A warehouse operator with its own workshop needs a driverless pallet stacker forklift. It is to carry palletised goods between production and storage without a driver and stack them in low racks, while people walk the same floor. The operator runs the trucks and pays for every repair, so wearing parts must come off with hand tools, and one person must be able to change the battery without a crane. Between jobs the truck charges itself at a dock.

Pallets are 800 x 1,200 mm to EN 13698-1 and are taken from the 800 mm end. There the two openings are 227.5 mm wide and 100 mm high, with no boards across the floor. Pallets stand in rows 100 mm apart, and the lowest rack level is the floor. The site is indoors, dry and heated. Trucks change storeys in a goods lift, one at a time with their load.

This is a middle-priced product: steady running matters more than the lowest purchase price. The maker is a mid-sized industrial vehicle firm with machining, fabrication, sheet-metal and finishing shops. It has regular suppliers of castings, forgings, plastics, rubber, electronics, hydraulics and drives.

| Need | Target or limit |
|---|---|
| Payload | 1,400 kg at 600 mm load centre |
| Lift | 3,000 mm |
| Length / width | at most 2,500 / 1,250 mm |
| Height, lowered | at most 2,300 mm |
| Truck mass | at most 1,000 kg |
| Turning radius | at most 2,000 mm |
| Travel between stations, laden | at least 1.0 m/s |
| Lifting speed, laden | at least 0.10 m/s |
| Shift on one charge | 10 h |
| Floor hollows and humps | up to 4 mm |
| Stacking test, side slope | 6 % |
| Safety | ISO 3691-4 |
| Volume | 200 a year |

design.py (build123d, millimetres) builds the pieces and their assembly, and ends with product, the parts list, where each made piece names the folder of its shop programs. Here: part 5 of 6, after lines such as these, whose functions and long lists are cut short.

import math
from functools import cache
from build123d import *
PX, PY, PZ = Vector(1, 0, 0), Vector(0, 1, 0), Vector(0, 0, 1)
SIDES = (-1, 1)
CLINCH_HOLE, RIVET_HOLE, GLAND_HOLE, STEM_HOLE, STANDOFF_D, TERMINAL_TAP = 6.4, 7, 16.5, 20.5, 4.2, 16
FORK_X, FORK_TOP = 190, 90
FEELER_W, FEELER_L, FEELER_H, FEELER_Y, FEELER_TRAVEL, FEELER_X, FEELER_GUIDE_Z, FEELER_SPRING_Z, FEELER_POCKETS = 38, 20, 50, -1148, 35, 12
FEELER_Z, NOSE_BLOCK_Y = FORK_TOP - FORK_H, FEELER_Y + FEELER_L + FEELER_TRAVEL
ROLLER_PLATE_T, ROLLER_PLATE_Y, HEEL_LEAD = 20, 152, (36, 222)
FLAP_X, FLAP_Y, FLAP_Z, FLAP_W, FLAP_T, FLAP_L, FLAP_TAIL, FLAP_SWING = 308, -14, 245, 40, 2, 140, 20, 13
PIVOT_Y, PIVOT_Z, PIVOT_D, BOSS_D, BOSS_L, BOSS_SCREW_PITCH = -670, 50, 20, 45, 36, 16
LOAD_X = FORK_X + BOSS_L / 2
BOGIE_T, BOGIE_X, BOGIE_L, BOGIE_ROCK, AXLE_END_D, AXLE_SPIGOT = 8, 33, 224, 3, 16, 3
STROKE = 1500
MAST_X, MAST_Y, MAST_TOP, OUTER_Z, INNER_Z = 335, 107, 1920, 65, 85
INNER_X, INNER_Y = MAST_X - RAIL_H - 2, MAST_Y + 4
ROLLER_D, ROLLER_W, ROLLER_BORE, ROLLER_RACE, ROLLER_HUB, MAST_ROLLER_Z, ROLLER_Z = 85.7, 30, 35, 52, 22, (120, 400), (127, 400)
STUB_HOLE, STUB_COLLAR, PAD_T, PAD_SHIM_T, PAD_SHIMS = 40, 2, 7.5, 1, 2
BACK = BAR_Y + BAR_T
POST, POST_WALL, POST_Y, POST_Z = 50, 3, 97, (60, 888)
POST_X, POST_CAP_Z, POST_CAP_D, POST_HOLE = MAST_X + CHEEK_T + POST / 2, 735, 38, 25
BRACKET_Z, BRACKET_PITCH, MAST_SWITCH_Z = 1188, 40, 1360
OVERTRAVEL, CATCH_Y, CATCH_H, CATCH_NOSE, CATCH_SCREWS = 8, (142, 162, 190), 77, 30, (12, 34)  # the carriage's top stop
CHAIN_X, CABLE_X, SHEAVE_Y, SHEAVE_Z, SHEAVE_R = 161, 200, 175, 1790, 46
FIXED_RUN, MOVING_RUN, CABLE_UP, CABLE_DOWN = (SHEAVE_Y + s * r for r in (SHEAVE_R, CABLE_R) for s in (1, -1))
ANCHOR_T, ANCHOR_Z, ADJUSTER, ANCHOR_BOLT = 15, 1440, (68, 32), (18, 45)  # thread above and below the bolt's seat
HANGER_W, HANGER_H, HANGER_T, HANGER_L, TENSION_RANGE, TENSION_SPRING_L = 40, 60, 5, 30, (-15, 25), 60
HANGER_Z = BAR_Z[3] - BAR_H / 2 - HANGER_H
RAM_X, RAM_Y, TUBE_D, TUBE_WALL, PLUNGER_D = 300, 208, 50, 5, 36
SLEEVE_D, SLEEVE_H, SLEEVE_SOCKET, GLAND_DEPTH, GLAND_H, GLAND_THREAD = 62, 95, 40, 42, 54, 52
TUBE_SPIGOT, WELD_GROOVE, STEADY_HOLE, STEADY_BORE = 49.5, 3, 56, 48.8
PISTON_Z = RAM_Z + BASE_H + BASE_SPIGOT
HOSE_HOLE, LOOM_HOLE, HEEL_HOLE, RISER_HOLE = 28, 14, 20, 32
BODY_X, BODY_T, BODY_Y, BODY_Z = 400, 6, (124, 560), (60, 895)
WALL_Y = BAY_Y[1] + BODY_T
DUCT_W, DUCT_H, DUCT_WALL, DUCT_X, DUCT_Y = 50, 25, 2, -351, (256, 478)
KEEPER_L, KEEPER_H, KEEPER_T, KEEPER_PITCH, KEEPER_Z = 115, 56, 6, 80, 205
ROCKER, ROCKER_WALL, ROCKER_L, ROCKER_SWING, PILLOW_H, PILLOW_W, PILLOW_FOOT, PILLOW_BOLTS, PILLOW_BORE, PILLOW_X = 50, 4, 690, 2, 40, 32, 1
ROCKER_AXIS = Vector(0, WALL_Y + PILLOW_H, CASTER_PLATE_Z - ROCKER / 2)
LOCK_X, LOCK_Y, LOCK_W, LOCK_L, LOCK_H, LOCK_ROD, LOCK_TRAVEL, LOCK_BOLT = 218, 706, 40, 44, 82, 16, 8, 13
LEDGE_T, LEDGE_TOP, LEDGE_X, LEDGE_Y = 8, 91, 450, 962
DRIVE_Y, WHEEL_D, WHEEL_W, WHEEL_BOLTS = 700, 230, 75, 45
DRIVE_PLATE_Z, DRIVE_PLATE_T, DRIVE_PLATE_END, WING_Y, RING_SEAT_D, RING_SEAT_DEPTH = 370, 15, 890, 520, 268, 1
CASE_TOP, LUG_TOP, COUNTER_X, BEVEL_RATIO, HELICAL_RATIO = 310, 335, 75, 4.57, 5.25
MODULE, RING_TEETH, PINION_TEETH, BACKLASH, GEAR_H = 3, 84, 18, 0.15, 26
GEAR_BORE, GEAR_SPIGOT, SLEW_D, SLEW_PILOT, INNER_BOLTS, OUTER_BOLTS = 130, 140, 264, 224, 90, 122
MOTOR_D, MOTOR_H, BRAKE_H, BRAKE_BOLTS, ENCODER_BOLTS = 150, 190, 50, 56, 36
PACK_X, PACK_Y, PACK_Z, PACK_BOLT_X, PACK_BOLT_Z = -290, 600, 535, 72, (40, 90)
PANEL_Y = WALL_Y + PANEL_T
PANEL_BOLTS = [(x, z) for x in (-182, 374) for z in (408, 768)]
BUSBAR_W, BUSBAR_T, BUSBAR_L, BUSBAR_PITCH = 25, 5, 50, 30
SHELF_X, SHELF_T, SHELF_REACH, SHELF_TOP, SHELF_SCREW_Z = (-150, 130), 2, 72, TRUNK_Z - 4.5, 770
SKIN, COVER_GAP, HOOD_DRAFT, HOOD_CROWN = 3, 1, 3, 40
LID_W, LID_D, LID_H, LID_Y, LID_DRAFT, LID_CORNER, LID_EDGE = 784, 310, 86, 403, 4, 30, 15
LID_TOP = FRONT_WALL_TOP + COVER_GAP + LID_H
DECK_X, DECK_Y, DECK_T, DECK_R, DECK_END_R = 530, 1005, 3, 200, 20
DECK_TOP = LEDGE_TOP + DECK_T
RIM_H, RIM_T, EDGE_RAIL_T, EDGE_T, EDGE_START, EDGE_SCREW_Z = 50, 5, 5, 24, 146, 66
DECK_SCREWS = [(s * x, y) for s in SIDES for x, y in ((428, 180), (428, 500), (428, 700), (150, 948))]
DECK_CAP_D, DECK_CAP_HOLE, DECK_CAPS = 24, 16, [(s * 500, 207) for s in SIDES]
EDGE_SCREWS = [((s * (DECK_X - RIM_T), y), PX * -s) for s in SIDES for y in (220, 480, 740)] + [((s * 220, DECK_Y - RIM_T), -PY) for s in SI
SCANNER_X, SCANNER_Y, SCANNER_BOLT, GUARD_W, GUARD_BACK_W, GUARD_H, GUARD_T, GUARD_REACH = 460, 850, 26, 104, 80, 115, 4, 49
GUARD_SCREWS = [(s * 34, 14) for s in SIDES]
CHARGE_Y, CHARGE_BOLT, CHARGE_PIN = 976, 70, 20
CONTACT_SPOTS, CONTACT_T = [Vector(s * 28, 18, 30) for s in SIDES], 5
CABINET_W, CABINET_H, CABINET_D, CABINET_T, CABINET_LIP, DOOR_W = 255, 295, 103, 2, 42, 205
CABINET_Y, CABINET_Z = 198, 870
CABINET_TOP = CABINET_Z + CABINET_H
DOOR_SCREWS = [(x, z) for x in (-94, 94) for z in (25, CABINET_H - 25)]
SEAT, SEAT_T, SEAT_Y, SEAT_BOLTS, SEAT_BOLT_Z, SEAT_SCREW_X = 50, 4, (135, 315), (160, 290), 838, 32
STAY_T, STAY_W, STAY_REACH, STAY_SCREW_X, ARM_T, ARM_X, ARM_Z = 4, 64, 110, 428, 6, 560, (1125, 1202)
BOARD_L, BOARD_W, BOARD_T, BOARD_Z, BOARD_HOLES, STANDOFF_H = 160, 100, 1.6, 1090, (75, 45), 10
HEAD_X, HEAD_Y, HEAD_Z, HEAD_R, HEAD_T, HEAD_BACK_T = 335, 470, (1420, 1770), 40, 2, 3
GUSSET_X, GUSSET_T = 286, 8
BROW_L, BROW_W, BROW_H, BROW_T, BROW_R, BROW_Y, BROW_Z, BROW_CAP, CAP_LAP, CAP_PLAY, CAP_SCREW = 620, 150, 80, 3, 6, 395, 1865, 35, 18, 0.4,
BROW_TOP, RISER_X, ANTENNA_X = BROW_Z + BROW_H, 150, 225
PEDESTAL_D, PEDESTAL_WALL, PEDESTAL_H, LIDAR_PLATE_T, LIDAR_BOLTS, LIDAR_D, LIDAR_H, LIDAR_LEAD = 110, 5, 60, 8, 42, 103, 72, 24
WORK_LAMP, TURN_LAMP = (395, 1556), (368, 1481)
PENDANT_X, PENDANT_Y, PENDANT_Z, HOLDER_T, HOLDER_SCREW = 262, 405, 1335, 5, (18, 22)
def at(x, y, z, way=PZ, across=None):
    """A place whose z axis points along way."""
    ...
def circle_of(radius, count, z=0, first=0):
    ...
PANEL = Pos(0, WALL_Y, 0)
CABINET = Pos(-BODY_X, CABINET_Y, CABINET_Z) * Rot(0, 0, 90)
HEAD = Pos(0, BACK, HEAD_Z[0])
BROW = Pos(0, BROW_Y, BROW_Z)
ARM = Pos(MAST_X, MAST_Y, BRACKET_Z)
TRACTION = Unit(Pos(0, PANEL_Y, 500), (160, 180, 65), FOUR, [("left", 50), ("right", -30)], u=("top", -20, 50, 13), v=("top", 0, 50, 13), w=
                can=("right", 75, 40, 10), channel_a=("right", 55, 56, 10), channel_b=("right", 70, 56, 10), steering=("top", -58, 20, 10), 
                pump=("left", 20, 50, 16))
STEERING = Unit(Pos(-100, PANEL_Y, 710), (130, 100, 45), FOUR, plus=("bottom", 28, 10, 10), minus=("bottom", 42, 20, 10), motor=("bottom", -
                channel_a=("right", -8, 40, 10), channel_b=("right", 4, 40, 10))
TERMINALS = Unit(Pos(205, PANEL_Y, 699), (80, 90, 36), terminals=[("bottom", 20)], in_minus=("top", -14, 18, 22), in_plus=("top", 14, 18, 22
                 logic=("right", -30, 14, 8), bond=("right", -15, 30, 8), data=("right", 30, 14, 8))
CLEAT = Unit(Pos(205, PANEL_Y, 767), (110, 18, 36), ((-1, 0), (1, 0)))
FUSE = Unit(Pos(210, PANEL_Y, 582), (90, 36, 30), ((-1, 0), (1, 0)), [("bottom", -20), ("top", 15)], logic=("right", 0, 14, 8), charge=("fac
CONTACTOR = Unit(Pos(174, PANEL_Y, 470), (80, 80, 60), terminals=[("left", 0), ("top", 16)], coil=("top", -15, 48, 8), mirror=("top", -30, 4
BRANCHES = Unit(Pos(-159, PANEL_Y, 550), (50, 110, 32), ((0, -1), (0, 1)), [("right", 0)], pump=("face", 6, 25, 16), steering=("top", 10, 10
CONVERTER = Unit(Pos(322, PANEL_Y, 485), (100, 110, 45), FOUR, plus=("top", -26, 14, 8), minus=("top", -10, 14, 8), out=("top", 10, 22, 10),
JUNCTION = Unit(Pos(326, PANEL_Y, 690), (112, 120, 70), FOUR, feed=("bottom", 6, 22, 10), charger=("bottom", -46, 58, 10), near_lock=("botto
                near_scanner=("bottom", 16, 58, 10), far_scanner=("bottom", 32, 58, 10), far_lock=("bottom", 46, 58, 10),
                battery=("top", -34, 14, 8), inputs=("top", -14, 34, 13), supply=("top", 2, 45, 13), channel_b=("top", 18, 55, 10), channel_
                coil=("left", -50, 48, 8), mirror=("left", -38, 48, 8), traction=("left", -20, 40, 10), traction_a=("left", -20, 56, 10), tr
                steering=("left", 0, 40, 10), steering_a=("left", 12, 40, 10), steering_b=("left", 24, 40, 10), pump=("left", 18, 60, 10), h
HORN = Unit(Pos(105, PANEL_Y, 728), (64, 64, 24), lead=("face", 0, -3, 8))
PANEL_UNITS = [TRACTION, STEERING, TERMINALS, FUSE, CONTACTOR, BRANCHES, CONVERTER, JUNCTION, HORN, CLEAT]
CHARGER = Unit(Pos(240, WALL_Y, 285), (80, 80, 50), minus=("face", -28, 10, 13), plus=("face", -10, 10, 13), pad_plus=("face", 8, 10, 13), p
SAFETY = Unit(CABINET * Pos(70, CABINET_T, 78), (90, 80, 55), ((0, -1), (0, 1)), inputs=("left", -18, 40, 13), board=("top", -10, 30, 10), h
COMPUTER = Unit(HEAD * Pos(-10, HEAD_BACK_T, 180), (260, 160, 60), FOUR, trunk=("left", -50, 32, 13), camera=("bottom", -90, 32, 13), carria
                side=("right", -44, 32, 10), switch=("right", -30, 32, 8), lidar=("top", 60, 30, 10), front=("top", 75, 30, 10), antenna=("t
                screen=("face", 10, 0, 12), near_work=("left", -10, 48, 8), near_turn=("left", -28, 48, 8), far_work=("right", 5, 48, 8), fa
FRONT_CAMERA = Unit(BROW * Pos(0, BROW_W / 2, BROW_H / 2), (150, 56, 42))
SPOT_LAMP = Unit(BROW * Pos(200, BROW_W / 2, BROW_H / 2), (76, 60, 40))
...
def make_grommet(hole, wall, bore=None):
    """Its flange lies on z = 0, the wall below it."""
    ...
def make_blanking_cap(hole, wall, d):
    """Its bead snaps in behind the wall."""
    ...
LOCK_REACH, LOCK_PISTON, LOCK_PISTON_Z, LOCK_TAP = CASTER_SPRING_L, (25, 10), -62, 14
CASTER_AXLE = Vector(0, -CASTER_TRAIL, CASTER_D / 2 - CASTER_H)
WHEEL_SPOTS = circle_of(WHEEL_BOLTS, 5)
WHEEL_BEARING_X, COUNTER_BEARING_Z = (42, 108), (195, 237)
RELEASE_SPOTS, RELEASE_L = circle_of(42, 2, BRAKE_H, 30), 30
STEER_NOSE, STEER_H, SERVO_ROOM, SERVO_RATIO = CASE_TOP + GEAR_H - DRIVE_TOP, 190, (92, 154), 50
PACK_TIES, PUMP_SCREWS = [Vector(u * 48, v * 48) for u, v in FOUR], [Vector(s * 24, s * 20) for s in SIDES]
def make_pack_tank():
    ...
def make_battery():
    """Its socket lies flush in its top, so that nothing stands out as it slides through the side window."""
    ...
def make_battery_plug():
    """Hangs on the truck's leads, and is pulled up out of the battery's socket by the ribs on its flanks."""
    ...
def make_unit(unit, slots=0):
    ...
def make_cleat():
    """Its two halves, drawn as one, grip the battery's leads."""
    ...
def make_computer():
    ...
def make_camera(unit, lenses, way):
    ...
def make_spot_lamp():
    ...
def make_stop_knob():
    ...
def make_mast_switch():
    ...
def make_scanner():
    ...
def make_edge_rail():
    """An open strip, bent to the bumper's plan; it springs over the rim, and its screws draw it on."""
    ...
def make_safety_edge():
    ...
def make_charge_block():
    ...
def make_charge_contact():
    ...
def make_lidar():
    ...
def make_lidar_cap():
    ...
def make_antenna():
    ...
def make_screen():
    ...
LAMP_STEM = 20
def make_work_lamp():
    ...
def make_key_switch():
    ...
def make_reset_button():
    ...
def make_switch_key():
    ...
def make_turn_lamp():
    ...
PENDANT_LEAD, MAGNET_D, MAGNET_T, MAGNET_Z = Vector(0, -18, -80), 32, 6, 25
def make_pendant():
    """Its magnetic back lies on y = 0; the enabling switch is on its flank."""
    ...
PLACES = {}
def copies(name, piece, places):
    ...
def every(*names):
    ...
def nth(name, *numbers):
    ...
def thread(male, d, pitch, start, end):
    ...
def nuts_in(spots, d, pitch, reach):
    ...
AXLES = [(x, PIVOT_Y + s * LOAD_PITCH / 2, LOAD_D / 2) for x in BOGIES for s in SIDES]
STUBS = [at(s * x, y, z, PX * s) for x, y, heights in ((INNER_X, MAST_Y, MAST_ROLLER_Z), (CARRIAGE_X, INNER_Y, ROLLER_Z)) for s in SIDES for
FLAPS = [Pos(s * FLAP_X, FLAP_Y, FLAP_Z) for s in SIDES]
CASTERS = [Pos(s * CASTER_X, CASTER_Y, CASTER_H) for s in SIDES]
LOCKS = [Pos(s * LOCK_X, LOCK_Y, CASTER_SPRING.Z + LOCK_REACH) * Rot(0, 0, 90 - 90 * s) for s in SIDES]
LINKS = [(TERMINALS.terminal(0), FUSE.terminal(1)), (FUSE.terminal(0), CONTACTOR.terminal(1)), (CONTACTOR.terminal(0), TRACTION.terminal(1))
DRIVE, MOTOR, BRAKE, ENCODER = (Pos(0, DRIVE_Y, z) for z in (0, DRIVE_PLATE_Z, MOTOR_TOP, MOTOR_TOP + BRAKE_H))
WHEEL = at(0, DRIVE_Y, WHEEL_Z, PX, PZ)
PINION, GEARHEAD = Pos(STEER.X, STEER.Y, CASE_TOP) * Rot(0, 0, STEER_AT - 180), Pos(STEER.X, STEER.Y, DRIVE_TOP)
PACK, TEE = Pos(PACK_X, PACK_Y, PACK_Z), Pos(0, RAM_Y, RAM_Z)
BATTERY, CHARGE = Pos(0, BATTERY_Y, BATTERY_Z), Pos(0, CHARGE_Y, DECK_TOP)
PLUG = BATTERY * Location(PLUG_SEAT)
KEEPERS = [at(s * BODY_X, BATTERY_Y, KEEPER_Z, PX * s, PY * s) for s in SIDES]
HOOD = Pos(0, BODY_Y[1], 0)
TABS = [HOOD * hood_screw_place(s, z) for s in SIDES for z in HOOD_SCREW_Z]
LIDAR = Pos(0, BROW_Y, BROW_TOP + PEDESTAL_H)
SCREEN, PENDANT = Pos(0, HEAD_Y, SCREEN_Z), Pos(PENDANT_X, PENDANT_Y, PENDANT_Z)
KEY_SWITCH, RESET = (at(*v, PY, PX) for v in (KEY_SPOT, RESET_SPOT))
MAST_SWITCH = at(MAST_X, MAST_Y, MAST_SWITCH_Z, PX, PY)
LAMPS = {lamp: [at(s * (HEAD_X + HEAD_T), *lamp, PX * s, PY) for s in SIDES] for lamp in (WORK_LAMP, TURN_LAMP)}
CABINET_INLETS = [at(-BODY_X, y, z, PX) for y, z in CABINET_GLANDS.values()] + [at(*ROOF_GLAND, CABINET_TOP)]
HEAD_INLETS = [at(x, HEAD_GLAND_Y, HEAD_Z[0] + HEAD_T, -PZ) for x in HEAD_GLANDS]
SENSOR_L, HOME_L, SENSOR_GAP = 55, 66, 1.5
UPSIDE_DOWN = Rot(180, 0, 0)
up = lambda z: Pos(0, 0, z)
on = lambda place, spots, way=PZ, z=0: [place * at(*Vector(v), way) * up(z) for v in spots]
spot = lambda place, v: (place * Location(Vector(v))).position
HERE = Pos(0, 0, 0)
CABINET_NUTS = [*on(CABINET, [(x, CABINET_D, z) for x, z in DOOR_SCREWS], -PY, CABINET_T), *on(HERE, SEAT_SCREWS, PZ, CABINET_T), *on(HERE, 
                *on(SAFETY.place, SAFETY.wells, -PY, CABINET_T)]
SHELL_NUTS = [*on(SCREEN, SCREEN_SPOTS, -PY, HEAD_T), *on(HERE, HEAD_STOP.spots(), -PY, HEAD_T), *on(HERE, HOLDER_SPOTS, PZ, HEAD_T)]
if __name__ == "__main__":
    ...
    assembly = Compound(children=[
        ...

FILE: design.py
        *copies("Oil tank", make_pack_tank(), [PACK]),  # Oil tank
        *copies("Pump screw", make_cap_screw(8, 90), on(PACK, PUMP_SCREWS, -PZ, 100)),  # Pump screw
        *copies("Tank screw", make_cap_screw(6, 70), on(PACK, PACK_TIES, z=33)),  # Tank screw
        *copies("Power pack screw, thread lock", make_cap_screw(6, 16), [at(PACK_X + s * PACK_BOLT_X, WALL_Y + 10, PACK_Z + z, PY) for s in SIDES for z in PACK_BOLT_Z]),  # Power pack screw, thread lock
        *copies("Battery", make_battery(), [BATTERY]),  # Battery
        *copies("Battery plug", make_battery_plug(), [PLUG]),  # Battery plug
        *copies("Battery keeper", make_battery_keeper(), KEEPERS),  # Battery keeper
        *copies("Keeper screw", make_button_screw(6, 12), [keeper * Pos(s * KEEPER_PITCH / 2, 0, KEEPER_T) for keeper in KEEPERS for s in SIDES]),  # Keeper screw
        *copies("Electrical panel", make_electrical_panel(), [PANEL]),  # Electrical panel
        *copies("Panel screw", make_cap_screw(6, 14), [at(x, PANEL_Y, z, PY) for x, z in PANEL_BOLTS]),  # Panel screw
        *copies("Traction controller", make_unit(TRACTION, 12), [TRACTION.place]),  # Traction controller
        *copies("Steering controller", make_unit(STEERING, 9), [STEERING.place]),  # Steering controller
        *copies("Terminal block", make_unit(TERMINALS), [TERMINALS.place]),  # Terminal block
        *copies("Lead cleat", make_cleat(), [CLEAT.place]),  # Lead cleat
        *copies("Main fuse", make_unit(FUSE), [FUSE.place]),  # Main fuse
        *copies("Main contactor", make_unit(CONTACTOR), [CONTACTOR.place]),  # Main contactor
        *copies("Branch fuses", make_unit(BRANCHES), [BRANCHES.place]),  # Branch fuses
        *copies("Busbar", make_busbar(), [at(*(a + b) / 2, PY, b - a) for a, b in LINKS]),  # Busbar
        *copies("Busbar screw", make_cap_screw(8, 16), on(HERE, [v for link in LINKS for v in link], PY, BUSBAR_T)),  # Busbar screw
        *copies("DC converter", make_unit(CONVERTER, 6), [CONVERTER.place]),  # DC converter
        *copies("Junction box", make_unit(JUNCTION), [JUNCTION.place]),  # Junction box
        *copies("Horn", make_unit(HORN), [HORN.place]),  # Horn
        *copies("Panel unit screw", make_cap_screw(5, 10), [place for unit in PANEL_UNITS for place in unit.screws()]),  # Panel unit screw
        *copies("Cable shelf", make_cable_shelf(), [Pos(0, PANEL_Y, 0)]),  # Cable shelf
        *copies("Shelf screw", make_cap_screw(5, 8), on(Pos(0, PANEL_Y, 0), SHELF_SPOTS, PY, SHELF_T)),  # Shelf screw
        *copies("Charge contactor", make_unit(CHARGER), [CHARGER.place]),  # Charge contactor
        *copies("Charge contactor screw", make_cap_screw(5, 10), CHARGER.screws()),  # Charge contactor screw
        # covers and bumper
        *copies("Hood", make_hood(), [HOOD]),  # Hood
        *copies("Hood washer", make_ring(*WIDE_WASHER), [tab * up(SKIN) for tab in TABS]),  # Hood washer
        *copies("Hood screw", make_button_screw(6, 12), [tab * up(SKIN + WIDE_WASHER[2]) for tab in TABS]),  # Hood screw
        *copies("Battery lid", make_battery_lid(), [Pos(0, LID_Y, LID_TOP - LID_H)]),  # Battery lid
        *copies("Lid screw", make_thumb_screw(), on(up(LID_TOP), LID_SCREWS)),  # Lid screw
        *copies("Bumper deck", make_bumper_deck(), [up(LEDGE_TOP)]),  # Bumper deck
        *copies("Bumper rim", make_bumper_rim(), [HERE]),  # Bumper rim
        *copies("Edge rail", make_edge_rail(), [HERE]),  # Edge rail
        *copies("Safety edge", make_safety_edge(), [HERE]),  # Safety edge
        *copies("Edge screw", make_cap_screw(5, 10), [at(x, y, EDGE_SCREW_Z, way) for (x, y), way in EDGE_SCREWS]),  # Edge screw
        *copies("Deck screw", make_button_screw(8, 12), [Pos(x, y, DECK_TOP) for x, y in DECK_SCREWS]),  # Deck screw
        *copies("Deck cap", make_blanking_cap(DECK_CAP_HOLE, DECK_T, DECK_CAP_D), on(up(DECK_TOP), DECK_CAPS)),  # Deck cap
        *copies("Scanner guard", make_scanner_guard(), SCANNER_PLACES),  # Scanner guard
        *copies("Guard screw", make_button_screw(6, 8), [place for guard in SCANNER_PLACES for place in on(guard, GUARD_SCREWS, z=GUARD_H)]),  # Guard screw
        *copies("Safety scanner", make_scanner(), [place * up(GUARD_T) for place in SCANNER_PLACES]),  # Safety scanner
        *copies("Scanner screw", make_cap_screw(5, 16), [place * at(s * SCANNER_BOLT, 0, -DECK_T, -PZ) for place in SCANNER_PLACES for s in SIDES]),  # Scanner screw
        *copies("Charge block", make_charge_block(), [CHARGE]),  # Charge block
        *copies("Charge contact", make_charge_contact(), [CHARGE * at(*v, PY, PX) for v in CONTACT_SPOTS]),  # Charge contact
        *copies("Contact screw", make_countersunk_screw(16), on(CHARGE, CONTACT_SPOTS, PY, CONTACT_T)),  # Contact screw
        *copies("Charge block screw", make_cap_screw(6, 20), on(CHARGE, [(s * CHARGE_BOLT, 0) for s in SIDES], z=6)),  # Charge block screw
        *copies("Charge block nut", make_lock_nut(6, 10, 5.2, 7), on(CHARGE, [(s * CHARGE_BOLT, 0) for s in SIDES], -PZ, DECK_T)),  # Charge block nut
        # side cabinet and side camera
        *copies("Cabinet seat", make_cabinet_seat(), [Pos(-BODY_X, CABINET_Y, CABINET_Z) * Rot(0, 180, 0)]),  # Cabinet seat
        *copies("Seat screw", make_button_screw(6, 10), [at(-BODY_X - SEAT_T, y, SEAT_BOLT_Z, -PX) for y in SEAT_BOLTS]),  # Seat screw
        *copies("Cabinet", make_cabinet(), [CABINET]),  # Cabinet
        *copies("Cabinet nut", make_clinch_nut(), CABINET_NUTS),  # Cabinet nut
        *copies("Cabinet floor screw", make_cap_screw(5, 10), on(HERE, SEAT_SCREWS, -PZ, SEAT_T)),  # Cabinet floor screw
        *copies("Cabinet stay", make_cabinet_stay(), [Pos(-MAST_X, MAST_Y, CABINET_TOP)]),  # Cabinet stay
        *copies("Stay screw", make_cap_screw(5, 10), on(HERE, STAY_SCREWS, PZ, STAY_T)),  # Stay screw
        *copies("Bracket screw", make_button_screw(8, 16), [at(s * (MAST_X + t), MAST_Y + v * BRACKET_PITCH / 2, BRACKET_Z, PX * s) for s, t in zip(SIDES, (STAY_T, ARM_T)) for v in SIDES]),  # Bracket screw
        *copies("Cabinet door", make_cabinet_door(), [CABINET * Pos(0, CABINET_D, 0)]),  # Cabinet door
        *copies("Door screw", make_button_screw(5, 8), on(CABINET, [(x, CABINET_D, z) for x, z in DOOR_SCREWS], PY, CABINET_T)),  # Door screw
        *copies("Board standoff", make_ring(3, STANDOFF_D, STANDOFF_H), on(CABINET, BOARD_SPOTS, PY)),  # Board standoff
        *copies("Output board", make_output_board(), [CABINET * at(0, STANDOFF_H, BOARD_Z - CABINET_Z, PY, -PX)]),  # Output board
        *copies("Board screw", make_cap_screw(3, 6), on(CABINET, BOARD_SPOTS, PY, STANDOFF_H + BOARD_T)),  # Board screw
        *copies("Safety controller", make_unit(SAFETY), [SAFETY.place]),  # Safety controller
        *copies("Safety controller screw", make_cap_screw(5, 10), SAFETY.screws()),  # Safety controller screw
        *copies("Stop button box", make_unit(CABINET_STOP), [CABINET_STOP.place, HEAD_STOP.place]),  # Stop button box
        *copies("Stop button", make_stop_knob(), [unit.place * at(0, unit.depth, 0, PY) for unit in (CABINET_STOP, HEAD_STOP)]),  # Stop button
        *copies("Stop box screw", make_cap_screw(5, 10), CABINET_STOP.screws() + HEAD_STOP.screws()),  # Stop box screw
        *copies("Cable gland", make_cable_gland(), CABINET_INLETS + HEAD_INLETS),  # Cable gland

        *copies("Gland nut", make_nut(16, 24, 8), [place * UPSIDE_DOWN * up(t) for places, t in ((CABINET_INLETS, CABINET_T), (HEAD_INLETS, HEAD_BACK_T)) for place in places]),  # Gland nut
        *copies("Camera arm", make_camera_arm(), [ARM]),  # Camera arm
        *copies("Side camera", make_camera(SIDE_CAMERA, [(SIDE_CAMERA.w / 2, SIDE_CAMERA.depth / 2, 0)], PX), [SIDE_CAMERA.place]),  # Side camera
        *copies("Side camera screw", make_cap_screw(5, 10), SIDE_CAMERA.screws()),  # Side camera screw
        *copies("Mast switch", make_mast_switch(), [MAST_SWITCH]),  # Mast switch
        *copies("Mast switch screw", make_cap_screw(5, 12), on(MAST_SWITCH, [(0, s * SWITCH_PITCH / 2) for s in SIDES], z=4)),  # Mast switch screw
        # head
        *copies("Head back", make_head_back(), [HEAD]),  # Head back
        *copies("Head nut", make_clinch_nut(), on(COMPUTER.place, COMPUTER.wells, -PY, HEAD_BACK_T) + [HEAD * at(*v, -way) * up(HEAD_T + HEAD_BACK_T) for v, way in HEAD_SCREWS]),  # Head nut
        *copies("Brow gusset", make_brow_gusset(), [Pos(s * GUSSET_X, BACK + HEAD_BACK_T, BROW_Z) for s in SIDES]),  # Brow gusset
        *copies("Brow", make_brow(), [BROW]),  # Brow
        *copies("Rivet nut", make_rivet_nut(), on(BROW, CAP_SPOTS) + on(HERE, FRONT_CAMERA.spots() + SPOT_LAMP.spots(), PY)),  # Rivet nut
        *copies("Brow grommet", make_grommet(RISER_HOLE, BROW_T), [BROW * Pos(LIDAR_LEAD, 0, BROW_H), BROW * at(RISER_X, 0, 0, -PZ)]),  # Brow grommet
        *copies("Head washer", make_ring(*BOLT_WASHER), [at(x, BACK + HEAD_BACK_T, z, PY) for x, z in HEAD_BOLTS]),  # Head washer
        *copies("Head bolt, thread lock", make_cap_screw(12, 20), [at(x, BACK + HEAD_BACK_T + BOLT_WASHER[2], z, PY) for x, z in HEAD_BOLTS]),  # Head bolt, thread lock
        *copies("Brow cap", make_brow_cap(), [BROW * Pos(s * BROW_L / 2, 0, BROW_H / 2) * Rot(0, 0, 90 - 90 * s) for s in SIDES]),  # Brow cap
        *copies("Brow cap screw", make_button_screw(5, 16), on(BROW, CAP_SPOTS, z=SKIN + CAP_PLAY - 0.1)),  # Brow cap screw
        *copies("Lidar pedestal", make_lidar_pedestal(), [BROW * up(BROW_H)]),  # Lidar pedestal
        *copies("Lidar plate", make_lidar_plate(), [LIDAR]),  # Lidar plate
        *copies("Pedestal screw", make_cap_screw(6, 70), on(BROW * up(BROW_H - BROW_T), LIDAR_SPOTS, -PZ)),  # Pedestal screw
        *copies("Lidar", make_lidar(), [LIDAR * up(LIDAR_PLATE_T)]),  # Lidar
        *copies("Lidar cap", make_lidar_cap(), [LIDAR * up(LIDAR_PLATE_T + LIDAR_H - 20)]),  # Lidar cap
        *copies("Lidar screw", make_cap_screw(6, 20), [LIDAR * up(-4) * UPSIDE_DOWN]),  # Lidar screw
        *copies("Antenna", make_antenna(), [Pos(ANTENNA_X, BROW_Y, BROW_TOP)]),  # Antenna
        *copies("Antenna nut", make_nut(10, 16, 5), [at(ANTENNA_X, BROW_Y, BROW_TOP - BROW_T, -PZ)]),  # Antenna nut
        *copies("Front camera", make_camera(FRONT_CAMERA, [(s * 36, FRONT_CAMERA.depth, 0) for s in SIDES], PY), [FRONT_CAMERA.place]),  # Front camera
        *copies("Spot lamp", make_spot_lamp(), [SPOT_LAMP.place]),  # Spot lamp
        *copies("Navigation computer", make_computer(), [COMPUTER.place]),  # Navigation computer
        *copies("Brow unit screw", make_cap_screw(5, 16), FRONT_CAMERA.screws() + SPOT_LAMP.screws()),  # Brow unit screw
        *copies("Computer screw", make_cap_screw(5, 10), COMPUTER.screws()),  # Computer screw
        *copies("Head shell", make_head_shell(), [HEAD]),  # Head shell
        *copies("Head end", make_head_end(), [HEAD * Pos(s * (HEAD_X + HEAD_T / 2), 0, 0) for s in SIDES]),  # Head end
        *copies("Shell nut", make_clinch_nut(), SHELL_NUTS),  # Shell nut
        *copies("Shell screw", make_button_screw(5, 8), [HEAD * at(*v, way) for v, way in HEAD_SCREWS]),  # Shell screw
        *copies("Touch screen", make_screen(), [SCREEN]),  # Touch screen
        *copies("Screen screw", make_button_screw(5, 12), on(SCREEN, SCREEN_SPOTS, PY, 6)),  # Screen screw
        *copies("Work lamp", make_work_lamp(), LAMPS[WORK_LAMP]),  # Work lamp
        *copies("Turn lamp", make_turn_lamp(), LAMPS[TURN_LAMP]),  # Turn lamp
        *copies("Lamp nut", make_nut(20, 30, 10), [place * UPSIDE_DOWN * up(HEAD_T) for places in LAMPS.values() for place in places]),  # Lamp nut
        *copies("Key switch", make_key_switch(), [KEY_SWITCH]),  # Key switch
        *copies("Switch key", make_switch_key(), [KEY_SWITCH]),  # Switch key
        *copies("Key switch nut", make_nut(20, 30, 10), [KEY_SWITCH * UPSIDE_DOWN * up(HEAD_T)]),  # Key switch nut
        *copies("Reset button", make_reset_button(), [RESET]),  # Reset button
        *copies("Reset button nut", make_nut(20, 30, 10), [RESET * UPSIDE_DOWN * up(HEAD_T)]),  # Reset button nut
        *copies("Pendant holder", make_pendant_holder(), [Pos(PENDANT_X, PENDANT_Y, HEAD_Z[0])]),  # Pendant holder
        *copies("Holder screw", make_button_screw(5, 10), on(HERE, HOLDER_SPOTS, -PZ, HOLDER_T)),  # Holder screw
        *copies("Pendant", make_pendant(), [PENDANT]),  # Pendant
        *copies("Pendant magnet", make_ring(0, MAGNET_D, MAGNET_T), [PENDANT * at(0, 0, MAGNET_Z, -PY)]),  # Pendant magnet
    ])

    S235, S355, DC01 = "mild steel S235", "structural steel S355", "steel DC01"
    DARK, SLATE, RED, BLACK, STEEL = "#2e3134 paint", "#3d4247 paint", "#d5401d paint", "#1c1d20 plastic", "steel"
    made = [
        (S355, DARK, ["Leg bar", "Leg tie", "Mast shoe", "Foot beam", "Left outer rail", "Right outer rail", "Foot cheek", "Tie cheek", "Top cheek", "Cross bar", "Anchor plate", "Corner post", "Left inner rail", "Right inner rail",
                      "Inner tie", "Head beam", "Beam end plate", "Sheave lug", "Stub axle", "Ram base", "Ram tube", "Ram sleeve", "Roller plate", "Heel bar", "Heel block", "Fork bar", "Nose block", "Carriage tie", "Chain beam",
                      "Leg flange", "Pivot boss", "Torsion box", "Tip conduit", "Heel rib", "Carriage stop", "Rail lip", "Backrest hoop", "Long picket", "Short picket", "Mid rail", "Rocker tube", "Rocker journal", "Caster plate"]),
        (S355, SLATE, ["Fork", "Apron"]),
        (S235, SLATE, ["Bumper deck", "IO shield"]),
        (S235, DARK, ["Tension hanger", "Bumper rim", "Battery keeper", "Scanner guard", "Cabinet seat", "Cabinet stay", "Camera arm", "Head back", "Brow gusset", "Brow", "Pendant holder"]),
        (S235, RED, ["Front bulkhead", "Rear bulkhead", "Battery floor", "Side plate", "Drive web", "Drive plate", "Steering stop", "Spring lug", "Ledge", "Hood tab", "Lid bracket", "Cable duct"]),
        (DC01, DARK, ["Cabinet", "Cabinet door", "Head shell", "Head end"]),
        (S355, "zinc steel", ["Bogie plate", "Sheave spacer"]),
        ("alloy steel 42CrMo4", STEEL, ["Load axle", "Sheave pin", "Chain sheave", "Ring gear", "Steering pinion"]),
        ("hardened shaft steel", STEEL, ["Bogie pin"]),
        ("hardened shaft steel", "chrome", ["Plunger"]),
        ("phosphor bronze", "bronze", ["Thrust pad", "Side pad", "Ram piston", "Ram gland"]),
        ("stainless steel 304", "#c4c2b4 stainless steel", ["Heel flap", "Tip guard"]),
        ("stainless steel 304", "stainless steel", ["Flap spring", "Feeler spring", "Tension spring", "Caster shim", "Pad shim", "Side shim"]),
        ("spring steel", "zinc steel", ["Caster spring"]),
        ("brass C360", "brass", ["Tension sleeve"]),
        ("copper", "tin", ["Busbar"]),
        ("aluminium 6061-T6", "aluminium", ["Electrical panel"]),
        ("aluminium 5052-H32", "aluminium", ["Cable shelf"]),
        ("aluminium 6061-T6", DARK, ["Lidar pedestal", "Lidar plate"]),
        ("acetal (POM)", BLACK, ["Cable sheave", "Battery runner"]),
        ("aluminium 6061-T6", "#2e3134 anodised aluminium", ["Flap block", "Feeler block"]),
        ("ABS", "#2e3134 plastic", ["Brow cap"]),
        ("ABS", "#d5401d plastic", ["Hood"]),
        ("ABS", "#4b5560 plastic", ["Battery lid"]),
        ("FR4", "green", ["Output board"]),
    ]
    standard = {
        "ISO4762 M3x6": ["Board screw"], "ISO4762 M5x8": ["Shelf screw"],
        "ISO4762 M5x10": ["Panel unit screw", "Edge screw", "Safety controller screw", "Stop box screw", "IO module screw", "Side camera screw", "Computer screw", "Cabinet floor screw", "Stay screw",
                          "Pallet camera screw", "Heel sensor screw", "Feeler switch screw", "Charge contactor screw"],
        "ISO4762 M5x12": ["Encoder screw", "Mast switch screw", "Height encoder screw"], "ISO4762 M5x16": ["Scanner screw", "Brow unit screw"], "ISO4762 M6x12": ["Shield screw"], "ISO4762 M6x14": ["Panel screw"],
        "ISO4762 M6x16": ["Pinion screw, thread lock", "Power pack screw, thread lock", "Flap block screw"], "ISO4762 M6x20": ["Tee screw", "Steering motor screw", "Lidar screw", "Charge block screw"],
        "ISO4762 M6x60": ["Brake screw"], "ISO4762 M6x70": ["Pedestal screw", "Tank screw"], "ISO4762 M8x16": ["Busbar screw"], "ISO4762 M8x20": ["Ram foot screw, thread lock", "Lock screw"], "ISO4762 M8x35": ["Slewing ring screw"],
        "ISO4762 M8x90": ["Drive stack screw", "Pump screw"], "ISO4762 M10x16": ["Rocker stop screw"], "ISO4762 M10x25": ["Caster screw, thread lock"], "ISO4762 M10x30": ["Wheel bolt"],
        "ISO4762 M10x35": ["Pillow block screw"], "ISO4762 M10x40": ["Carriage stop screw"], "ISO4762 M12x16": ["Spring guide screw"], "ISO4762 M12x20": ["Mast bolt, thread lock", "Head bolt, thread lock"],
        "ISO4762 M12x25": ["Plunger screw, thread lock"], "ISO4762 M12x40": ["Piston screw, thread lock"],
        "ISO7380 M5x8": ["Door screw", "Shell screw"], "ISO7380 M5x10": ["Tip guard screw", "Holder screw"], "ISO7380 M5x12": ["Screen screw"], "ISO7380 M5x16": ["Brow cap screw"],
        "ISO7380 M6x8": ["Guard screw"], "ISO7380 M6x10": ["Sheave screw, thread lock", "Seat screw"], "ISO7380 M6x12": ["Hood screw", "Keeper screw"], "ISO7380 M8x12": ["Deck screw"], "ISO7380 M8x16": ["Bracket screw"],
        "ISO10642 M4x20": ["Side pad screw, thread lock"], "ISO10642 M6x10": ["Runner screw"], "ISO10642 M6x16": ["Contact screw", "Load axle screw, thread lock"], "ISO10642 M6x20": ["Pad screw, thread lock"], "ISO4026 M6x20": ["Sheave pin screw"], "ISO4026 M8x12": ["Bogie pin screw"], "ISO4026 M8x16": ["Shim stop screw"],
        "ISO7040 M6": ["Charge block nut"], "ISO7040 M10": ["Pillow block nut"], "ISO4032 M12": ["Anchor nut", "Anchor lock nut"], "ISO4035 M10x1": ["Antenna nut"], "ISO4035 M12x1": ["Tip sensor nut", "Home switch nut"],
        "ISO4035 M16x1.5": ["Gland nut"], "ISO4035 M20x1.5": ["Lamp nut", "Key switch nut", "Reset button nut"], "CLINCH M5": ["Cabinet nut", "Shell nut", "Head nut", "Shield nut", "Lid nut"],
        "ISO2338 6x45": ["Flap pin"], "ISO2338 8x65": ["Chain keeper"], "DIN6799 9": ["Tension clip"], "STUD M5x10": ["Flap stud"], "STANDOFF M3x10": ["Board standoff"], "ORING 50x2": ["Gland O-ring"],
        "GLAND M12": ["Tension gland", "Carriage gland"], "GLAND M16": ["Cable gland"], "BEARING 6204": ["Load bearing inner", "Load bearing outer"],  # sealed, 2RS
    }
    GEARBOX, CASTER = "helical-bevel wheel gearbox 24:1, 400 N m", "swivel castor 115 x 55, polyurethane, 500 kg"
    AC_MOTOR, SERVO = "AC traction motor 24 V 1250 W at 2400 rpm, 3000 rpm at most, with temperature sensor", "steering servo motor 24 V 165 W 3000 rpm with safe absolute encoder and planetary gearbox 50:1"
    POWER_PACK, SLEWING = "hydraulic power pack 24 V 3000 W, 2.7 ml, 180 bar, 6 l, with start contactor, relief, check and proportional lowering valve", "four-point ball slewing ring bearing 140 x 264 x 34, sealed"
    WHEEL_NAME, BRAKE_NAME, ROLLER = "drive wheel 230 x 75, polyurethane on iron", "spring-applied brake 16 N m 24 V 25 W with hand release screws and release switch", "mast roller bearing 35 x 86 x 30, cylindrical rollers, sealed, graded in steps of 0.3 to suit the channel"
    EDGE, CONTACTS, STOP, LIDAR_NAME = "pressure-sensitive safety edge on its aluminium rail", "charging contact block 24 V 100 A", "emergency stop button, two contacts, in its box", "3D lidar, 16 lines, 360 degrees, 24 V 8 W"
    PENDANT_NAME, KEY_NAME = "hold-to-run control pendant with a three-position enabling switch and a holding magnet", "key switch, off, automatic and manual, two channels, 24 V 2 A"
    LOCK, BEARING = "hydraulic lock cylinder 25 x 16, 20 kN, self-contained, with a monitored seat valve 24 V 8 W that shuts without current", "ball bearing 6305-2RS, 25 x 62 x 17"
    barrel = lambda length: [thread(True, 12, 1, (0, 0, 0), (0, 0, length - 6))]
    stem = lambda d, pitch, length: [thread(True, d, pitch, (0, 0, 0), (0, 0, -length))]
    terminals = lambda unit: nuts_in([p for p, _ in unit.terminals], 8, 1.25, PY * -TERMINAL_TAP)
    PU, ALU, IRON = "#b8552a rubber", "aluminium", "#44484c paint"
    bought = {  # what it is, material, finish, grams, threads
        "Post plug": ("ribbed tube plug 50 x 50", "HDPE", BLACK, 18), "Load roller": ("load roller 80 x 54, polyurethane on steel, seats for 6204", "polyurethane", PU, 750),
        "Hoop plug": ("soft tube plug 20", "TPE", "black rubber", 2), "Post cap": (f"snap-in blanking plug for a hole of {POST_HOLE} in a wall of {POST_WALL}", "HDPE", "#c8c4ae plastic", 4),
        "Deck cap": (f"snap-in blanking plug for a hole of {DECK_CAP_HOLE} in a wall of {DECK_T}", "HDPE", "#e4e2e0 plastic", 2), "Duct bush": (f"rubber edge bush for a tube of {DUCT_W} x {DUCT_H}", "rubber EPDM", "black rubber", 4),
        "Sheave bearing inner": (BEARING, "steel", STEEL, 80), "Sheave bearing outer": (BEARING, "steel", STEEL, 150),
        "Rocker lock": (LOCK, "steel", "zinc steel", 1300, nuts_in(LOCK_SPOTS, 8, 1.25, PZ * -LOCK_TAP)), "Lock plunger": (LOCK, "steel", "chrome", 100),
        **{name: (f"rubber grommet for a hole of {hole} in a wall of {wall}", "rubber EPDM", "black rubber", grams) for name, hole, wall, grams in (
            ("Hose grommet", HOSE_HOLE, BODY_T, 4), ("Plate grommet", HOSE_HOLE, DRIVE_PLATE_T, 7), ("Brow grommet", RISER_HOLE, BROW_T, 4), ("Heel grommet", HEEL_HOLE, ROLLER_PLATE_T, 5),
            ("Anchor grommet", LOOM_HOLE, ANCHOR_T, 3))},
        "Ram steady": (f"rubber bush for a hole of {STEADY_HOLE} in a wall of {ANCHOR_T}, NBR", "rubber NBR", "black rubber", 16),
        "Rod seal": ("rod seal, U-cup 36 x 44 x 6, NBR", "rubber NBR", "black rubber", 3), "Wiper": ("wiper ring 36 x 44 x 5 / 8, ISO 6195 type A, NBR", "rubber NBR", "black rubber", 2),
        "Bleed plug": ("DIN 906 taper plug M6 x 1, with sealant", "steel", "zinc steel", 1, stem(6, 1, 8)),
        "Burst valve": ("hose burst valve M14 x 1.5 with face seal, ISO 9974-2", "steel", "zinc steel", 60, stem(14, 1.5, PORT_STUD)), "Hose tee": ("hydraulic tee block, 250 bar", "steel", "zinc steel", 750),
        "Mast roller inner": (ROLLER, "steel", STEEL, 200), "Mast roller outer": (ROLLER, "steel", STEEL, 840),
        **dict.fromkeys(("Sheave washer", "Hood washer"), ("ISO 7093 washer 6.4 x 18 x 1.6", "steel", "blackened steel", 3)), "Lid screw": ("DIN 653 knurled thumb screw M5 x 10", "steel", "blackened steel", 11, stem(5, 0.8, 10)),
        "Feeler guide": (f"ISO 7379 shoulder screw 8 x {GUIDE_L}, M6", "steel", "blackened steel", 39, [thread(True, 6, 1, (0, 0, -GUIDE_L), (0, 0, -GUIDE_L - GUIDE_THREAD))]),
        "Pillow block": ("pillow block with self-aligning plain bearing 20, maintenance-free", "cast iron", IRON, 850),
        **dict.fromkeys(("Mast washer", "Head washer"), ("ISO 7092 washer 13 x 20 x 2, 300 HV", "steel", "zinc steel", 3)),
        "Rivet nut": ("rivet nut M5, flush head, for a hole of 7", "steel", "zinc steel", 2, nuts_in([(0, 0, -5)], 5, 0.8, PZ * -6)),
        "Pinion washer": ("DIN 440 washer 6.6 x 22 x 2", "steel", "zinc steel", 5),
        **{name: (f"anchor bolt M12 x {above + below} for leaf chain LH0844", "steel", "blackened steel", grams, [thread(True, 12, 1.75, (0, 0, above), (0, 0, -below))])
           for name, (above, below), grams in (("Chain adjuster", ADJUSTER, 135), ("Chain anchor", ANCHOR_BOLT, 100))},
        "Wire eye": ("draw-wire eye M6", "steel", "zinc steel", 6, stem(6, 1, 12)),
        "Fork IO module": ("safe input module, CANopen Safety, 8 inputs, 24 V 2 W", "plastic", BLACK, 400), "Pallet camera": ("3D pallet camera, 24 V 10 W", ALU, BLACK, 700),
        "Tip sensor": ("optical distance sensor M12, 24 V", "brass", "nickel", 30, barrel(SENSOR_L)), "Heel sensor": ("side-sensing inductive proximity switch, 24 V", "PBT", BLACK, 60),
        "Feeler switch": ("inductive safety switch, two outputs, 24 V", "PBT", BLACK, 30),
        "Steering home switch": ("inductive home switch M12, long, 24 V", "brass", "nickel", 35, barrel(HOME_L)),
        "Caster top": (CASTER, "steel", "zinc steel", 1100), "Caster fork": (CASTER, "steel", "zinc steel", 900), "Caster wheel": (CASTER, "polyurethane", PU, 1500),
        "Gear case": (GEARBOX, "cast iron", IRON, 17000, nuts_in(circle_of(INNER_BOLTS, 8, CASE_TOP, 22.5), 8, 1.25, PZ * -22)),
        "Wheel shaft": (GEARBOX, "steel", STEEL, 3700, nuts_in([v + PZ * 10 for v in WHEEL_SPOTS], 10, 1.5, PZ * 18)), "Wheel bearing": (GEARBOX, "steel", STEEL, 270), "Hub seal": (GEARBOX, "rubber NBR", "black rubber", 20),
        "Countershaft": (GEARBOX, "steel", STEEL, 2400), "Countershaft bearing": (GEARBOX, "steel", STEEL, 130), "Input pinion": (GEARBOX, "steel", STEEL, 400),
        "Pinion bearing": (GEARBOX, "steel", STEEL, 65), "Sleeve bearing": (GEARBOX, "steel", STEEL, 115),
        "Drive rim": (WHEEL_NAME, "cast iron", IRON, 5400), "Drive tyre": (WHEEL_NAME, "polyurethane", PU, 1200),
        "Slewing ring inner": (SLEWING, "steel", STEEL, 5100), "Slewing ring outer": (SLEWING, "steel", STEEL, 4600, nuts_in(circle_of(OUTER_BOLTS, 8, first=22.5), 8, 1.25, PZ * -24)),
        "Traction motor housing": (AC_MOTOR, ALU, ALU, 3300, nuts_in(circle_of(BRAKE_BOLTS, 3, MOTOR_H), 6, 1, PZ * -13)), "Traction stator": (AC_MOTOR, "steel", "copper", 7500),
        "Traction rotor": (AC_MOTOR, "steel", STEEL, 3470), "Rotor bearing": (AC_MOTOR, "steel", STEEL, 110),
        "Brake body": (BRAKE_NAME, "steel", "blackened steel", 3000, nuts_in([(0, s * ENCODER_BOLTS, BRAKE_H) for s in SIDES], 5, 0.8, PZ * -10) + nuts_in(RELEASE_SPOTS, 8, 1.25, PZ * (-RELEASE_L - 3))), "Brake disc": (BRAKE_NAME, "steel", "bronze", 200),
        "Brake release screw": (BRAKE_NAME, "steel", "#c0281e paint", 17, stem(8, 1.25, RELEASE_L)),
        "Motor encoder": ("hollow-shaft safety encoder 58 mm, 1024 lines, two independent outputs", ALU, BLACK, 250),
        "Steering motor": (SERVO, ALU, BLACK, 1000), "Steering stator": (SERVO, "steel", "copper", 600), "Steering rotor": (SERVO, "steel", STEEL, 330), "Servo bearing": (SERVO, "steel", STEEL, 22),
        "Steering shaft": (SERVO, "steel", STEEL, 750, nuts_in([(0, 0, STEER_NOSE - GEAR_H + 0.5)], 6, 1, PZ * 16)),
        "Valve block": (POWER_PACK, ALU, ALU, 3800, nuts_in([v - PZ * 25 for v in PUMP_SCREWS], 8, 1.25, PZ * 18)), "Pump motor": (POWER_PACK, "steel", BLACK, 10000), "Gear pump": (POWER_PACK, ALU, ALU, 1600),
        "Oil tank": (POWER_PACK, "HDPE", "#e6e2cf plastic", 6000, nuts_in([v - PZ * 25 for v in PACK_TIES], 6, 1, PZ * -13)),
        "Battery": ("lithium iron phosphate battery 24 V 180 Ah with BMS, its own contactor, protection, thermistors and a flush socket", "steel", "#d4d4c8 paint", 58000),
        "Traction controller": ("AC motor controller 24 V 250 A with two-channel safe torque off and CAN", ALU, ALU, 2400, terminals(TRACTION)),
        "Steering controller": ("servo driver 24 V 30 A with two-channel safe torque off, CANopen Safety", ALU, ALU, 700),
        "Battery plug": ("two-pole battery connector 350 A with pilot contacts, keyed", "PC", "#c0281e plastic", 350), "Terminal block": ("two-pole terminal block 350 A, covered", "PBT", BLACK, 300, terminals(TERMINALS)),
        "Lead cleat": ("cable cleat for two leads of 15 and one of 5", "PA6", BLACK, 70),
        "Main fuse": ("fuse holder with fuse 300 A and fused taps of 100 A and 20 A", "PBT", BLACK, 200, terminals(FUSE)), "Branch fuses": ("fuse block with fuses 200 A and 30 A", "PBT", BLACK, 220, terminals(BRANCHES)),
        "Charge contactor": ("two-pole contactor 24 V 100 A with mirror contact", "PBT", BLACK, 450),
        "Main contactor": ("main contactor 24 V 350 A with mirror contact", "PBT", BLACK, 800, terminals(CONTACTOR)), "DC converter": ("isolated DC/DC converter 24 V to 24 V, 300 W", ALU, ALU, 700),
        "Junction box": (f"fused distribution block, {len(JUNCTION.sockets)} keyed connectors", "PBT", "#70757a plastic", 650), "Horn": ("warning horn 24 V 5 W", "ABS", BLACK, 120),
        "Height encoder": ("absolute draw-wire safety encoder 4000 mm, CANopen Safety", ALU, BLACK, 800),
        "Edge rail": (EDGE, ALU, "#d8d8dc aluminium", 1500, [thread(False, 5, 0.8, Vector(x, y, EDGE_SCREW_Z) - way * RIM_T, Vector(x, y, EDGE_SCREW_Z) - way * (RIM_T + EDGE_RAIL_T)) for (x, y), way in EDGE_SCREWS]),
        "Safety edge": (EDGE, "rubber EPDM", "#2a2a2c rubber", 2000),
        "Safety scanner": ("safety laser scanner, 270 degrees, 24 V 6 W", "PC", "#15201c plastic", 800, nuts_in([(s * SCANNER_BOLT, 0) for s in SIDES], 5, 0.8, PZ * 12)),
        "Charge block": (CONTACTS, "PBT", BLACK, 400, nuts_in(CONTACT_SPOTS, 6, 1, PY * -14)), "Charge contact": (CONTACTS, "copper", "copper", 80),
        "Safety controller": ("safety controller 24 V 6 W, two channels, with speed monitor and CANopen Safety", "PC", "#e0c020 plastic", 350),
        "Stop button box": (STOP, "PC", BLACK, 150), "Stop button": (STOP, "PC", "#d02020 plastic", 30),
        "Side camera": ("wide-angle camera 24 V 3 W", ALU, "#2c3a30 paint", 250), "Mast switch": ("optical mast limit switch 24 V", "PBT", BLACK, 80),
        "Lidar": (LIDAR_NAME, ALU, "#1c2230 plastic", 680, nuts_in([(0, 0, 0)], 6, 1, PZ * 11)), "Lidar cap": (LIDAR_NAME, ALU, "#c9c4c4 aluminium", 150),
        "Antenna": ("Wi-Fi and 5G puck antenna with stud M10", "ABS", "#9a9c92 plastic", 150, stem(10, 1, 10)),
        "Front camera": ("stereo navigation camera 24 V 5 W", ALU, BLACK, 400), "Spot lamp": ("blue LED warning spot lamp 24 V 6 W", ALU, BLACK, 250),
        "Navigation computer": ("fanless vehicle computer 24 V 60 W with radio, CAN and Ethernet", ALU, ALU, 2600), "Touch screen": ("touch screen 10 inch, 24 V 10 W", "glass", BLACK, 1400),
        "Work lamp": ("white LED lamp 24 V 3 W", "PC", "#f2f4f8 plastic", 50, stem(20, 1.5, LAMP_STEM)), "Turn lamp": ("amber LED lamp 24 V 3 W", "PC", "#b86a24 plastic", 80, stem(20, 1.5, LAMP_STEM)),
        "Reset button": ("lit push button 24 V 2 A", "PC", "#2a5fb0 plastic", 25, stem(20, 1.5, LAMP_STEM)), "Key switch": (KEY_NAME, "zinc", "chrome", 45, stem(20, 1.5, LAMP_STEM)), "Switch key": (KEY_NAME, "brass", "nickel", 8),
        "Pendant": (PENDANT_NAME, "ABS", "#6c6e66 plastic", 270), "Pendant magnet": (PENDANT_NAME, "neodymium magnet", "nickel", 35),
    }
    pieces = {name: {"folder": name.lower().replace(" ", "_"), "material": material, "finish": finish} for material, finish, names in made for name in names}
    pieces |= {name: {"bought": size} for size, names in standard.items() for name in names}
    pieces |= {name: dict(zip(("bought", "material", "finish", "grams", "threads"), row)) for name, row in bought.items()}
    for name in ("Tension gland", "Carriage gland", "Cable gland"):
        pieces[name]["finish"] = BLACK
    for name in ("Deck screw", "Guard screw"):
        pieces[name]["finish"] = "zinc steel"
    pieces["Ram sleeve"]["threads"] = [thread(False, GLAND_THREAD, 1.5, (0, 0, SLEEVE_THREAD[1]), (0, 0, SLEEVE_THREAD[0]))]
    pieces["Ram gland"]["threads"] = [thread(True, GLAND_THREAD, 1.5, (0, 0, 5), (0, 0, GLAND_RELIEF[0]))]

    NEAR_FAR, OUTER_RAILS = {1: "near", 2: "far"}, ("Left outer rail", "Right outer rail")
    shims_of = lambda k, *stubs: nth("Pad shim", *[n + k * len(STUBS) for n in stubs])
    on_stubs = lambda *stubs: [copy for name in ("Stub axle", "Mast roller inner", "Thrust pad", "Pad screw, thread lock") for copy in nth(name, *stubs)] + [copy for k in range(PAD_SHIMS) for copy in shims_of(k, *stubs)]
    bodies = {
        "chassis": every("Foot beam"),
        "mast": every("Left inner rail", "Right inner rail", "Inner tie", "Head beam", "Beam end plate", "Sheave lug", "Plunger", "Ram piston", "Piston screw, thread lock", "Plunger screw, thread lock", "Sheave pin", "Sheave pin screw", "Sheave spacer",
                      "Sheave bearing inner", "Sheave washer", "Sheave screw, thread lock", "Chain keeper") + nth("Rail lip", 3, 4) + on_stubs(1, 2, 3, 4),
        "carriage": every("Apron", "Fork", "Fork bar", "Nose block", "Heel bar", "Heel block", "Roller plate", "Carriage tie", "Chain beam", "Backrest hoop", "Hoop plug", "Heel grommet", "Long picket", "Short picket", "Mid rail", "IO shield", "Shield nut", "Shield screw",
                          "Fork IO module", "IO module screw", "Pallet camera", "Pallet camera screw", "Carriage gland", "Height encoder", "Height encoder screw", "Tip conduit", "Feeler spring", "Feeler switch", "Feeler switch screw", "Tip sensor", "Tip sensor nut", "Flap block",
                          "Flap block screw", "Flap pin", "Flap spring", "Heel sensor", "Heel sensor screw", "Heel rib", "Carriage stop", "Carriage stop screw", "Chain anchor")
                    + on_stubs(5, 6, 7, 8) + nth("Anchor nut", 3, 4) + nth("Anchor lock nut", 3, 4),
        "rocker": every("Rocker tube", "Rocker journal", "Caster plate", "Caster shim", "Caster top", "Caster screw, thread lock", "Shim stop screw") + nth("Spring guide screw", 1, 2),
        "steering": every("Gear case", "Wheel bearing", "Hub seal", "Countershaft bearing", "Pinion bearing", "Sleeve bearing", "Ring gear", "Slewing ring inner", "Traction motor housing", "Traction stator", "Rotor bearing", "Drive stack screw",
                          "Brake body", "Brake release screw", "Brake screw", "Motor encoder", "Encoder screw"),
        "drive wheel": every("Wheel shaft", "Drive rim", "Drive tyre", "Wheel bolt"), "countershaft": every("Countershaft"), "rotor": every("Traction rotor", "Input pinion", "Brake disc"),
        "pinion": every("Steering shaft", "Steering pinion", "Pinion washer", "Pinion screw, thread lock"), "servo rotor": every("Steering rotor"),
        **{f"mast roller {k}": nth("Mast roller outer", k) for k in range(1, 9)},
        **{f"load roller {k}": nth("Load roller", k) + nth("Load bearing outer", 2 * k - 1, 2 * k) for k in range(1, 5)},
    }
    hinge = lambda name, on, moves, point, axis, **more: {"name": name, "type": "hinge", "on": on, "moves": moves, "at": list(Vector(point)), "axis": list(axis), **more}
    slide = lambda name, on, point, axis, span, **more: {"name": name, "type": "slide", "on": on, "moves": name, "at": list(Vector(point)), "axis": list(axis), "range": list(span), **more}
    joints = [
        {"name": "lift", "type": "slide", "on": "chassis", "moves": "mast", "at": [0, RAM_Y, PISTON_Z], "axis": [0, 0, 1], "range": [0, STROKE]},
        {"name": "carriage", "type": "slide", "on": "mast", "moves": "carriage", "at": [0, INNER_Y, ROLLER_Z[0]], "axis": [0, 0, 1], "range": [0, STROKE + OVERTRAVEL]},
        hinge("rocker", "chassis", "rocker", ROCKER_AXIS, PX, range=[-ROCKER_SWING, ROCKER_SWING], holds_by="load"),
        hinge("steer", "chassis", "steering", MOTOR.position, PZ, range=[-90, 90]),
        hinge("steering pinion", "chassis", "pinion", PINION.position, PZ),
        hinge("steering rotor", "chassis", "servo rotor", GEARHEAD.position, PZ),
        hinge("traction", "steering", "drive wheel", WHEEL.position, PX),
        hinge("countershaft", "steering", "countershaft", (COUNTER_X, DRIVE_Y, COUNTER_BEARING_Z[0]), PZ),
        hinge("traction rotor", "steering", "rotor", MOTOR.position, PZ),
        *[hinge(f"mast roller {k}", "mast" if k < 5 else "carriage", f"mast roller {k}", stub.position, PX) for k, stub in enumerate(STUBS, 1)],
    ]

    for k, side in NEAR_FAR.items():
        s = SIDES[k - 1]
        bodies |= {f"{side} bogie": nth("Bogie plate", 2 * k - 1, 2 * k) + nth("Load axle", 2 * k - 1, 2 * k) + nth("Load bearing inner", *range(4 * k - 3, 4 * k + 1)) + nth("Load axle screw, thread lock", *range(4 * k - 3, 4 * k + 1)),
                   f"{side} caster": nth("Caster fork", k), f"{side} caster wheel": nth("Caster wheel", k), f"{side} flap": nth("Heel flap", k) + nth("Flap stud", k),
                   f"{side} sheave": nth("Chain sheave", k) + nth("Sheave bearing outer", 2 * k - 1, 2 * k), f"{side} cable sheave": nth("Cable sheave", k),
                   f"{side} feeler": nth("Feeler block", k) + nth("Tip guard", k) + nth("Feeler guide", 2 * k - 1, 2 * k) + nth("Tip guard screw", 2 * k - 1, 2 * k),
                   f"{side} tensioner": nth("Tension sleeve", k) + nth("Tension clip", k) + nth("Tension gland", k), f"{side} lock": nth("Lock plunger", k)}
        joints += [hinge(f"{side} bogie", "chassis", f"{side} bogie", (s * LOAD_X, PIVOT_Y, PIVOT_Z), PX, range=[-BOGIE_ROCK, BOGIE_ROCK]),
                   *[hinge(f"load roller {n}", f"{side} bogie", f"load roller {n}", AXLES[n - 1], PX) for n in (2 * k - 1, 2 * k)],
                   hinge(f"{side} caster", "rocker", f"{side} caster", CASTERS[k - 1].position, PZ),
                   hinge(f"{side} caster wheel", f"{side} caster", f"{side} caster wheel", spot(CASTERS[k - 1], CASTER_AXLE), PX),
                   slide(f"{side} lock", "chassis", spot(LOCKS[k - 1], PZ * -LOCK_H), PZ, (-LOCK_TRAVEL, LOCK_TRAVEL)),
                   hinge(f"{side} flap", "carriage", f"{side} flap", FLAPS[k - 1].position, PX, range=[0, FLAP_SWING]),
                   slide(f"{side} feeler", "carriage", (s * FORK_X, NOSE_BLOCK_Y, FEELER_GUIDE_Z), PY, (0, FEELER_TRAVEL)),
                   slide(f"{side} tensioner", "chassis", (s * CABLE_X, CABLE_UP, HANGER_Z), PZ, TENSION_RANGE, holds_by="load"),
                   hinge(f"{side} sheave", "mast", f"{side} sheave", (s * CHAIN_X, SHEAVE_Y, SHEAVE_Z), PX),
                   hinge(f"{side} cable sheave", "mast", f"{side} cable sheave", (s * CABLE_X, SHEAVE_Y, SHEAVE_Z), PX)]

    # Frame welds are MAG fillets, the sheet-metal head is TIG welded. Heel blocks and heel ribs are bevelled and welded through, with their toes ground, and so are the mast shoes; stub axles are plug-welded from behind;
    #   seams under pads and bulkhead, on the legs' tops and at the rams' feet are dressed flush. Bevels and beads aren't drawn
    # Every screw that goes into metal gets medium thread lock, named so or not, but for those of covers, doors and battery keepers
    pairs = lambda how, a, b, numbers: [[f"{a}-{i}", f"{b}-{j}", how] for i, j in numbers]
    alike = lambda how, a, b: pairs(how, a, b, [(k, k) for k in range(1, len(PLACES[a]) + 1)])
    onto = lambda how, a, *hosts: [[copy, host, how] for copy in every(a) for host in every(*hosts)]
    two_each = lambda n: [(k, (k + 1) // 2) for k in range(1, n + 1)]
    joins = [
        *[join for name in ("Leg tie", "Leg flange") for join in pairs("weld", name, "Leg bar", [(k, 2 * ((k - 1) // 2) + j) for k in range(1, 5) for j in (1, 2)])], *pairs("weld", "Leg flange", "Foot beam", [(2, 1), (4, 1)]),
        *pairs("weld", "Pivot boss", "Leg bar", [(1, 2), (2, 3)]), *pairs("weld", "Torsion box", "Leg bar", [(1, 2), (1, 3)]), *onto("weld", "Torsion box", "Foot beam"), *onto("weld", "Cable duct", "Front bulkhead", "Rear bulkhead"),
        *pairs("weld", "Mast shoe", "Leg bar", [(1, 1), (2, 4)]), *alike("weld", "Mast shoe", "Foot cheek"), *onto("weld", "Leg bar", "Foot beam"), *pairs("weld", "Tension hanger", "Cross bar", [(1, 4), (2, 4)]),
        *[[f"{rail}-1", copy, "weld"] for k, rail in enumerate(OUTER_RAILS, 1) for copy in [*(f"{name}-{k}" for name in ("Mast shoe", "Rail lip", "Foot cheek", "Top cheek")), *nth("Tie cheek", 2 * k - 1, 2 * k)]],
        *onto("weld", "Foot cheek", "Foot beam"), *alike("weld", "Tip conduit", "Fork"), *onto("snap", "Deck cap", "Bumper deck"), *onto("press", "Duct bush", "Cable duct"), *onto("press", "Battery plug", "Battery"),
        *pairs("weld", "Cross bar", "Foot beam", [(1, 1)]), *pairs("weld", "Cross bar", "Foot cheek", [(1, 1), (1, 2)]), *pairs("weld", "Cross bar", "Tie cheek", [(2, 1), (2, 3), (3, 2), (3, 4)]),
        *pairs("weld", "Cross bar", "Top cheek", [(4, 1), (4, 2)]), *pairs("weld", "Anchor plate", "Cross bar", [(1, 3), (2, 3)]), *pairs("weld", "Anchor plate", "Tie cheek", [(1, 2), (2, 4)]),
        *alike("weld", "Corner post", "Foot cheek"), *pairs("weld", "Corner post", "Tie cheek", [(1, 1), (2, 3)]), *alike("press", "Post plug", "Corner post"), *alike("snap", "Post cap", "Corner post"),
        *pairs("press", "Load bearing inner", "Load axle", two_each(8)), *pairs("press", "Load bearing outer", "Load roller", two_each(8)),
        *alike("weld", "Ram base", "Ram tube"), *alike("weld", "Ram sleeve", "Ram tube"),
        ["Rail lip-3", "Left inner rail-1", "weld"], ["Rail lip-4", "Right inner rail-1", "weld"],
        *onto("weld", "Inner tie", "Left inner rail", "Right inner rail"), *onto("weld", "Head beam", "Left inner rail", "Right inner rail", "Beam end plate", "Sheave lug"),
        *pairs("weld", "Stub axle", "Left inner rail", [(1, 1), (2, 1)]), *pairs("weld", "Stub axle", "Right inner rail", [(3, 1), (4, 1)]), *pairs("weld", "Stub axle", "Roller plate", [(5, 1), (6, 1), (7, 2), (8, 2)]),
        *pairs("press", "Sheave bearing outer", "Chain sheave", two_each(4)), *pairs("press", "Sheave lug", "Chain keeper", two_each(4)), *alike("snap", "Tension clip", "Tension sleeve"),
        *onto("weld", "Apron", "Fork", "Heel bar", "Roller plate", "Carriage tie", "Backrest hoop"), *onto("weld", "Heel bar", "Fork", "Heel block"), *onto("weld", "Apron", "Heel block"),
        *pairs("weld", "Heel block", "Fork", two_each(4)), *alike("weld", "Heel block", "Fork bar"), *pairs("weld", "Fork bar", "Fork", two_each(4)), *alike("weld", "Nose block", "Fork"),
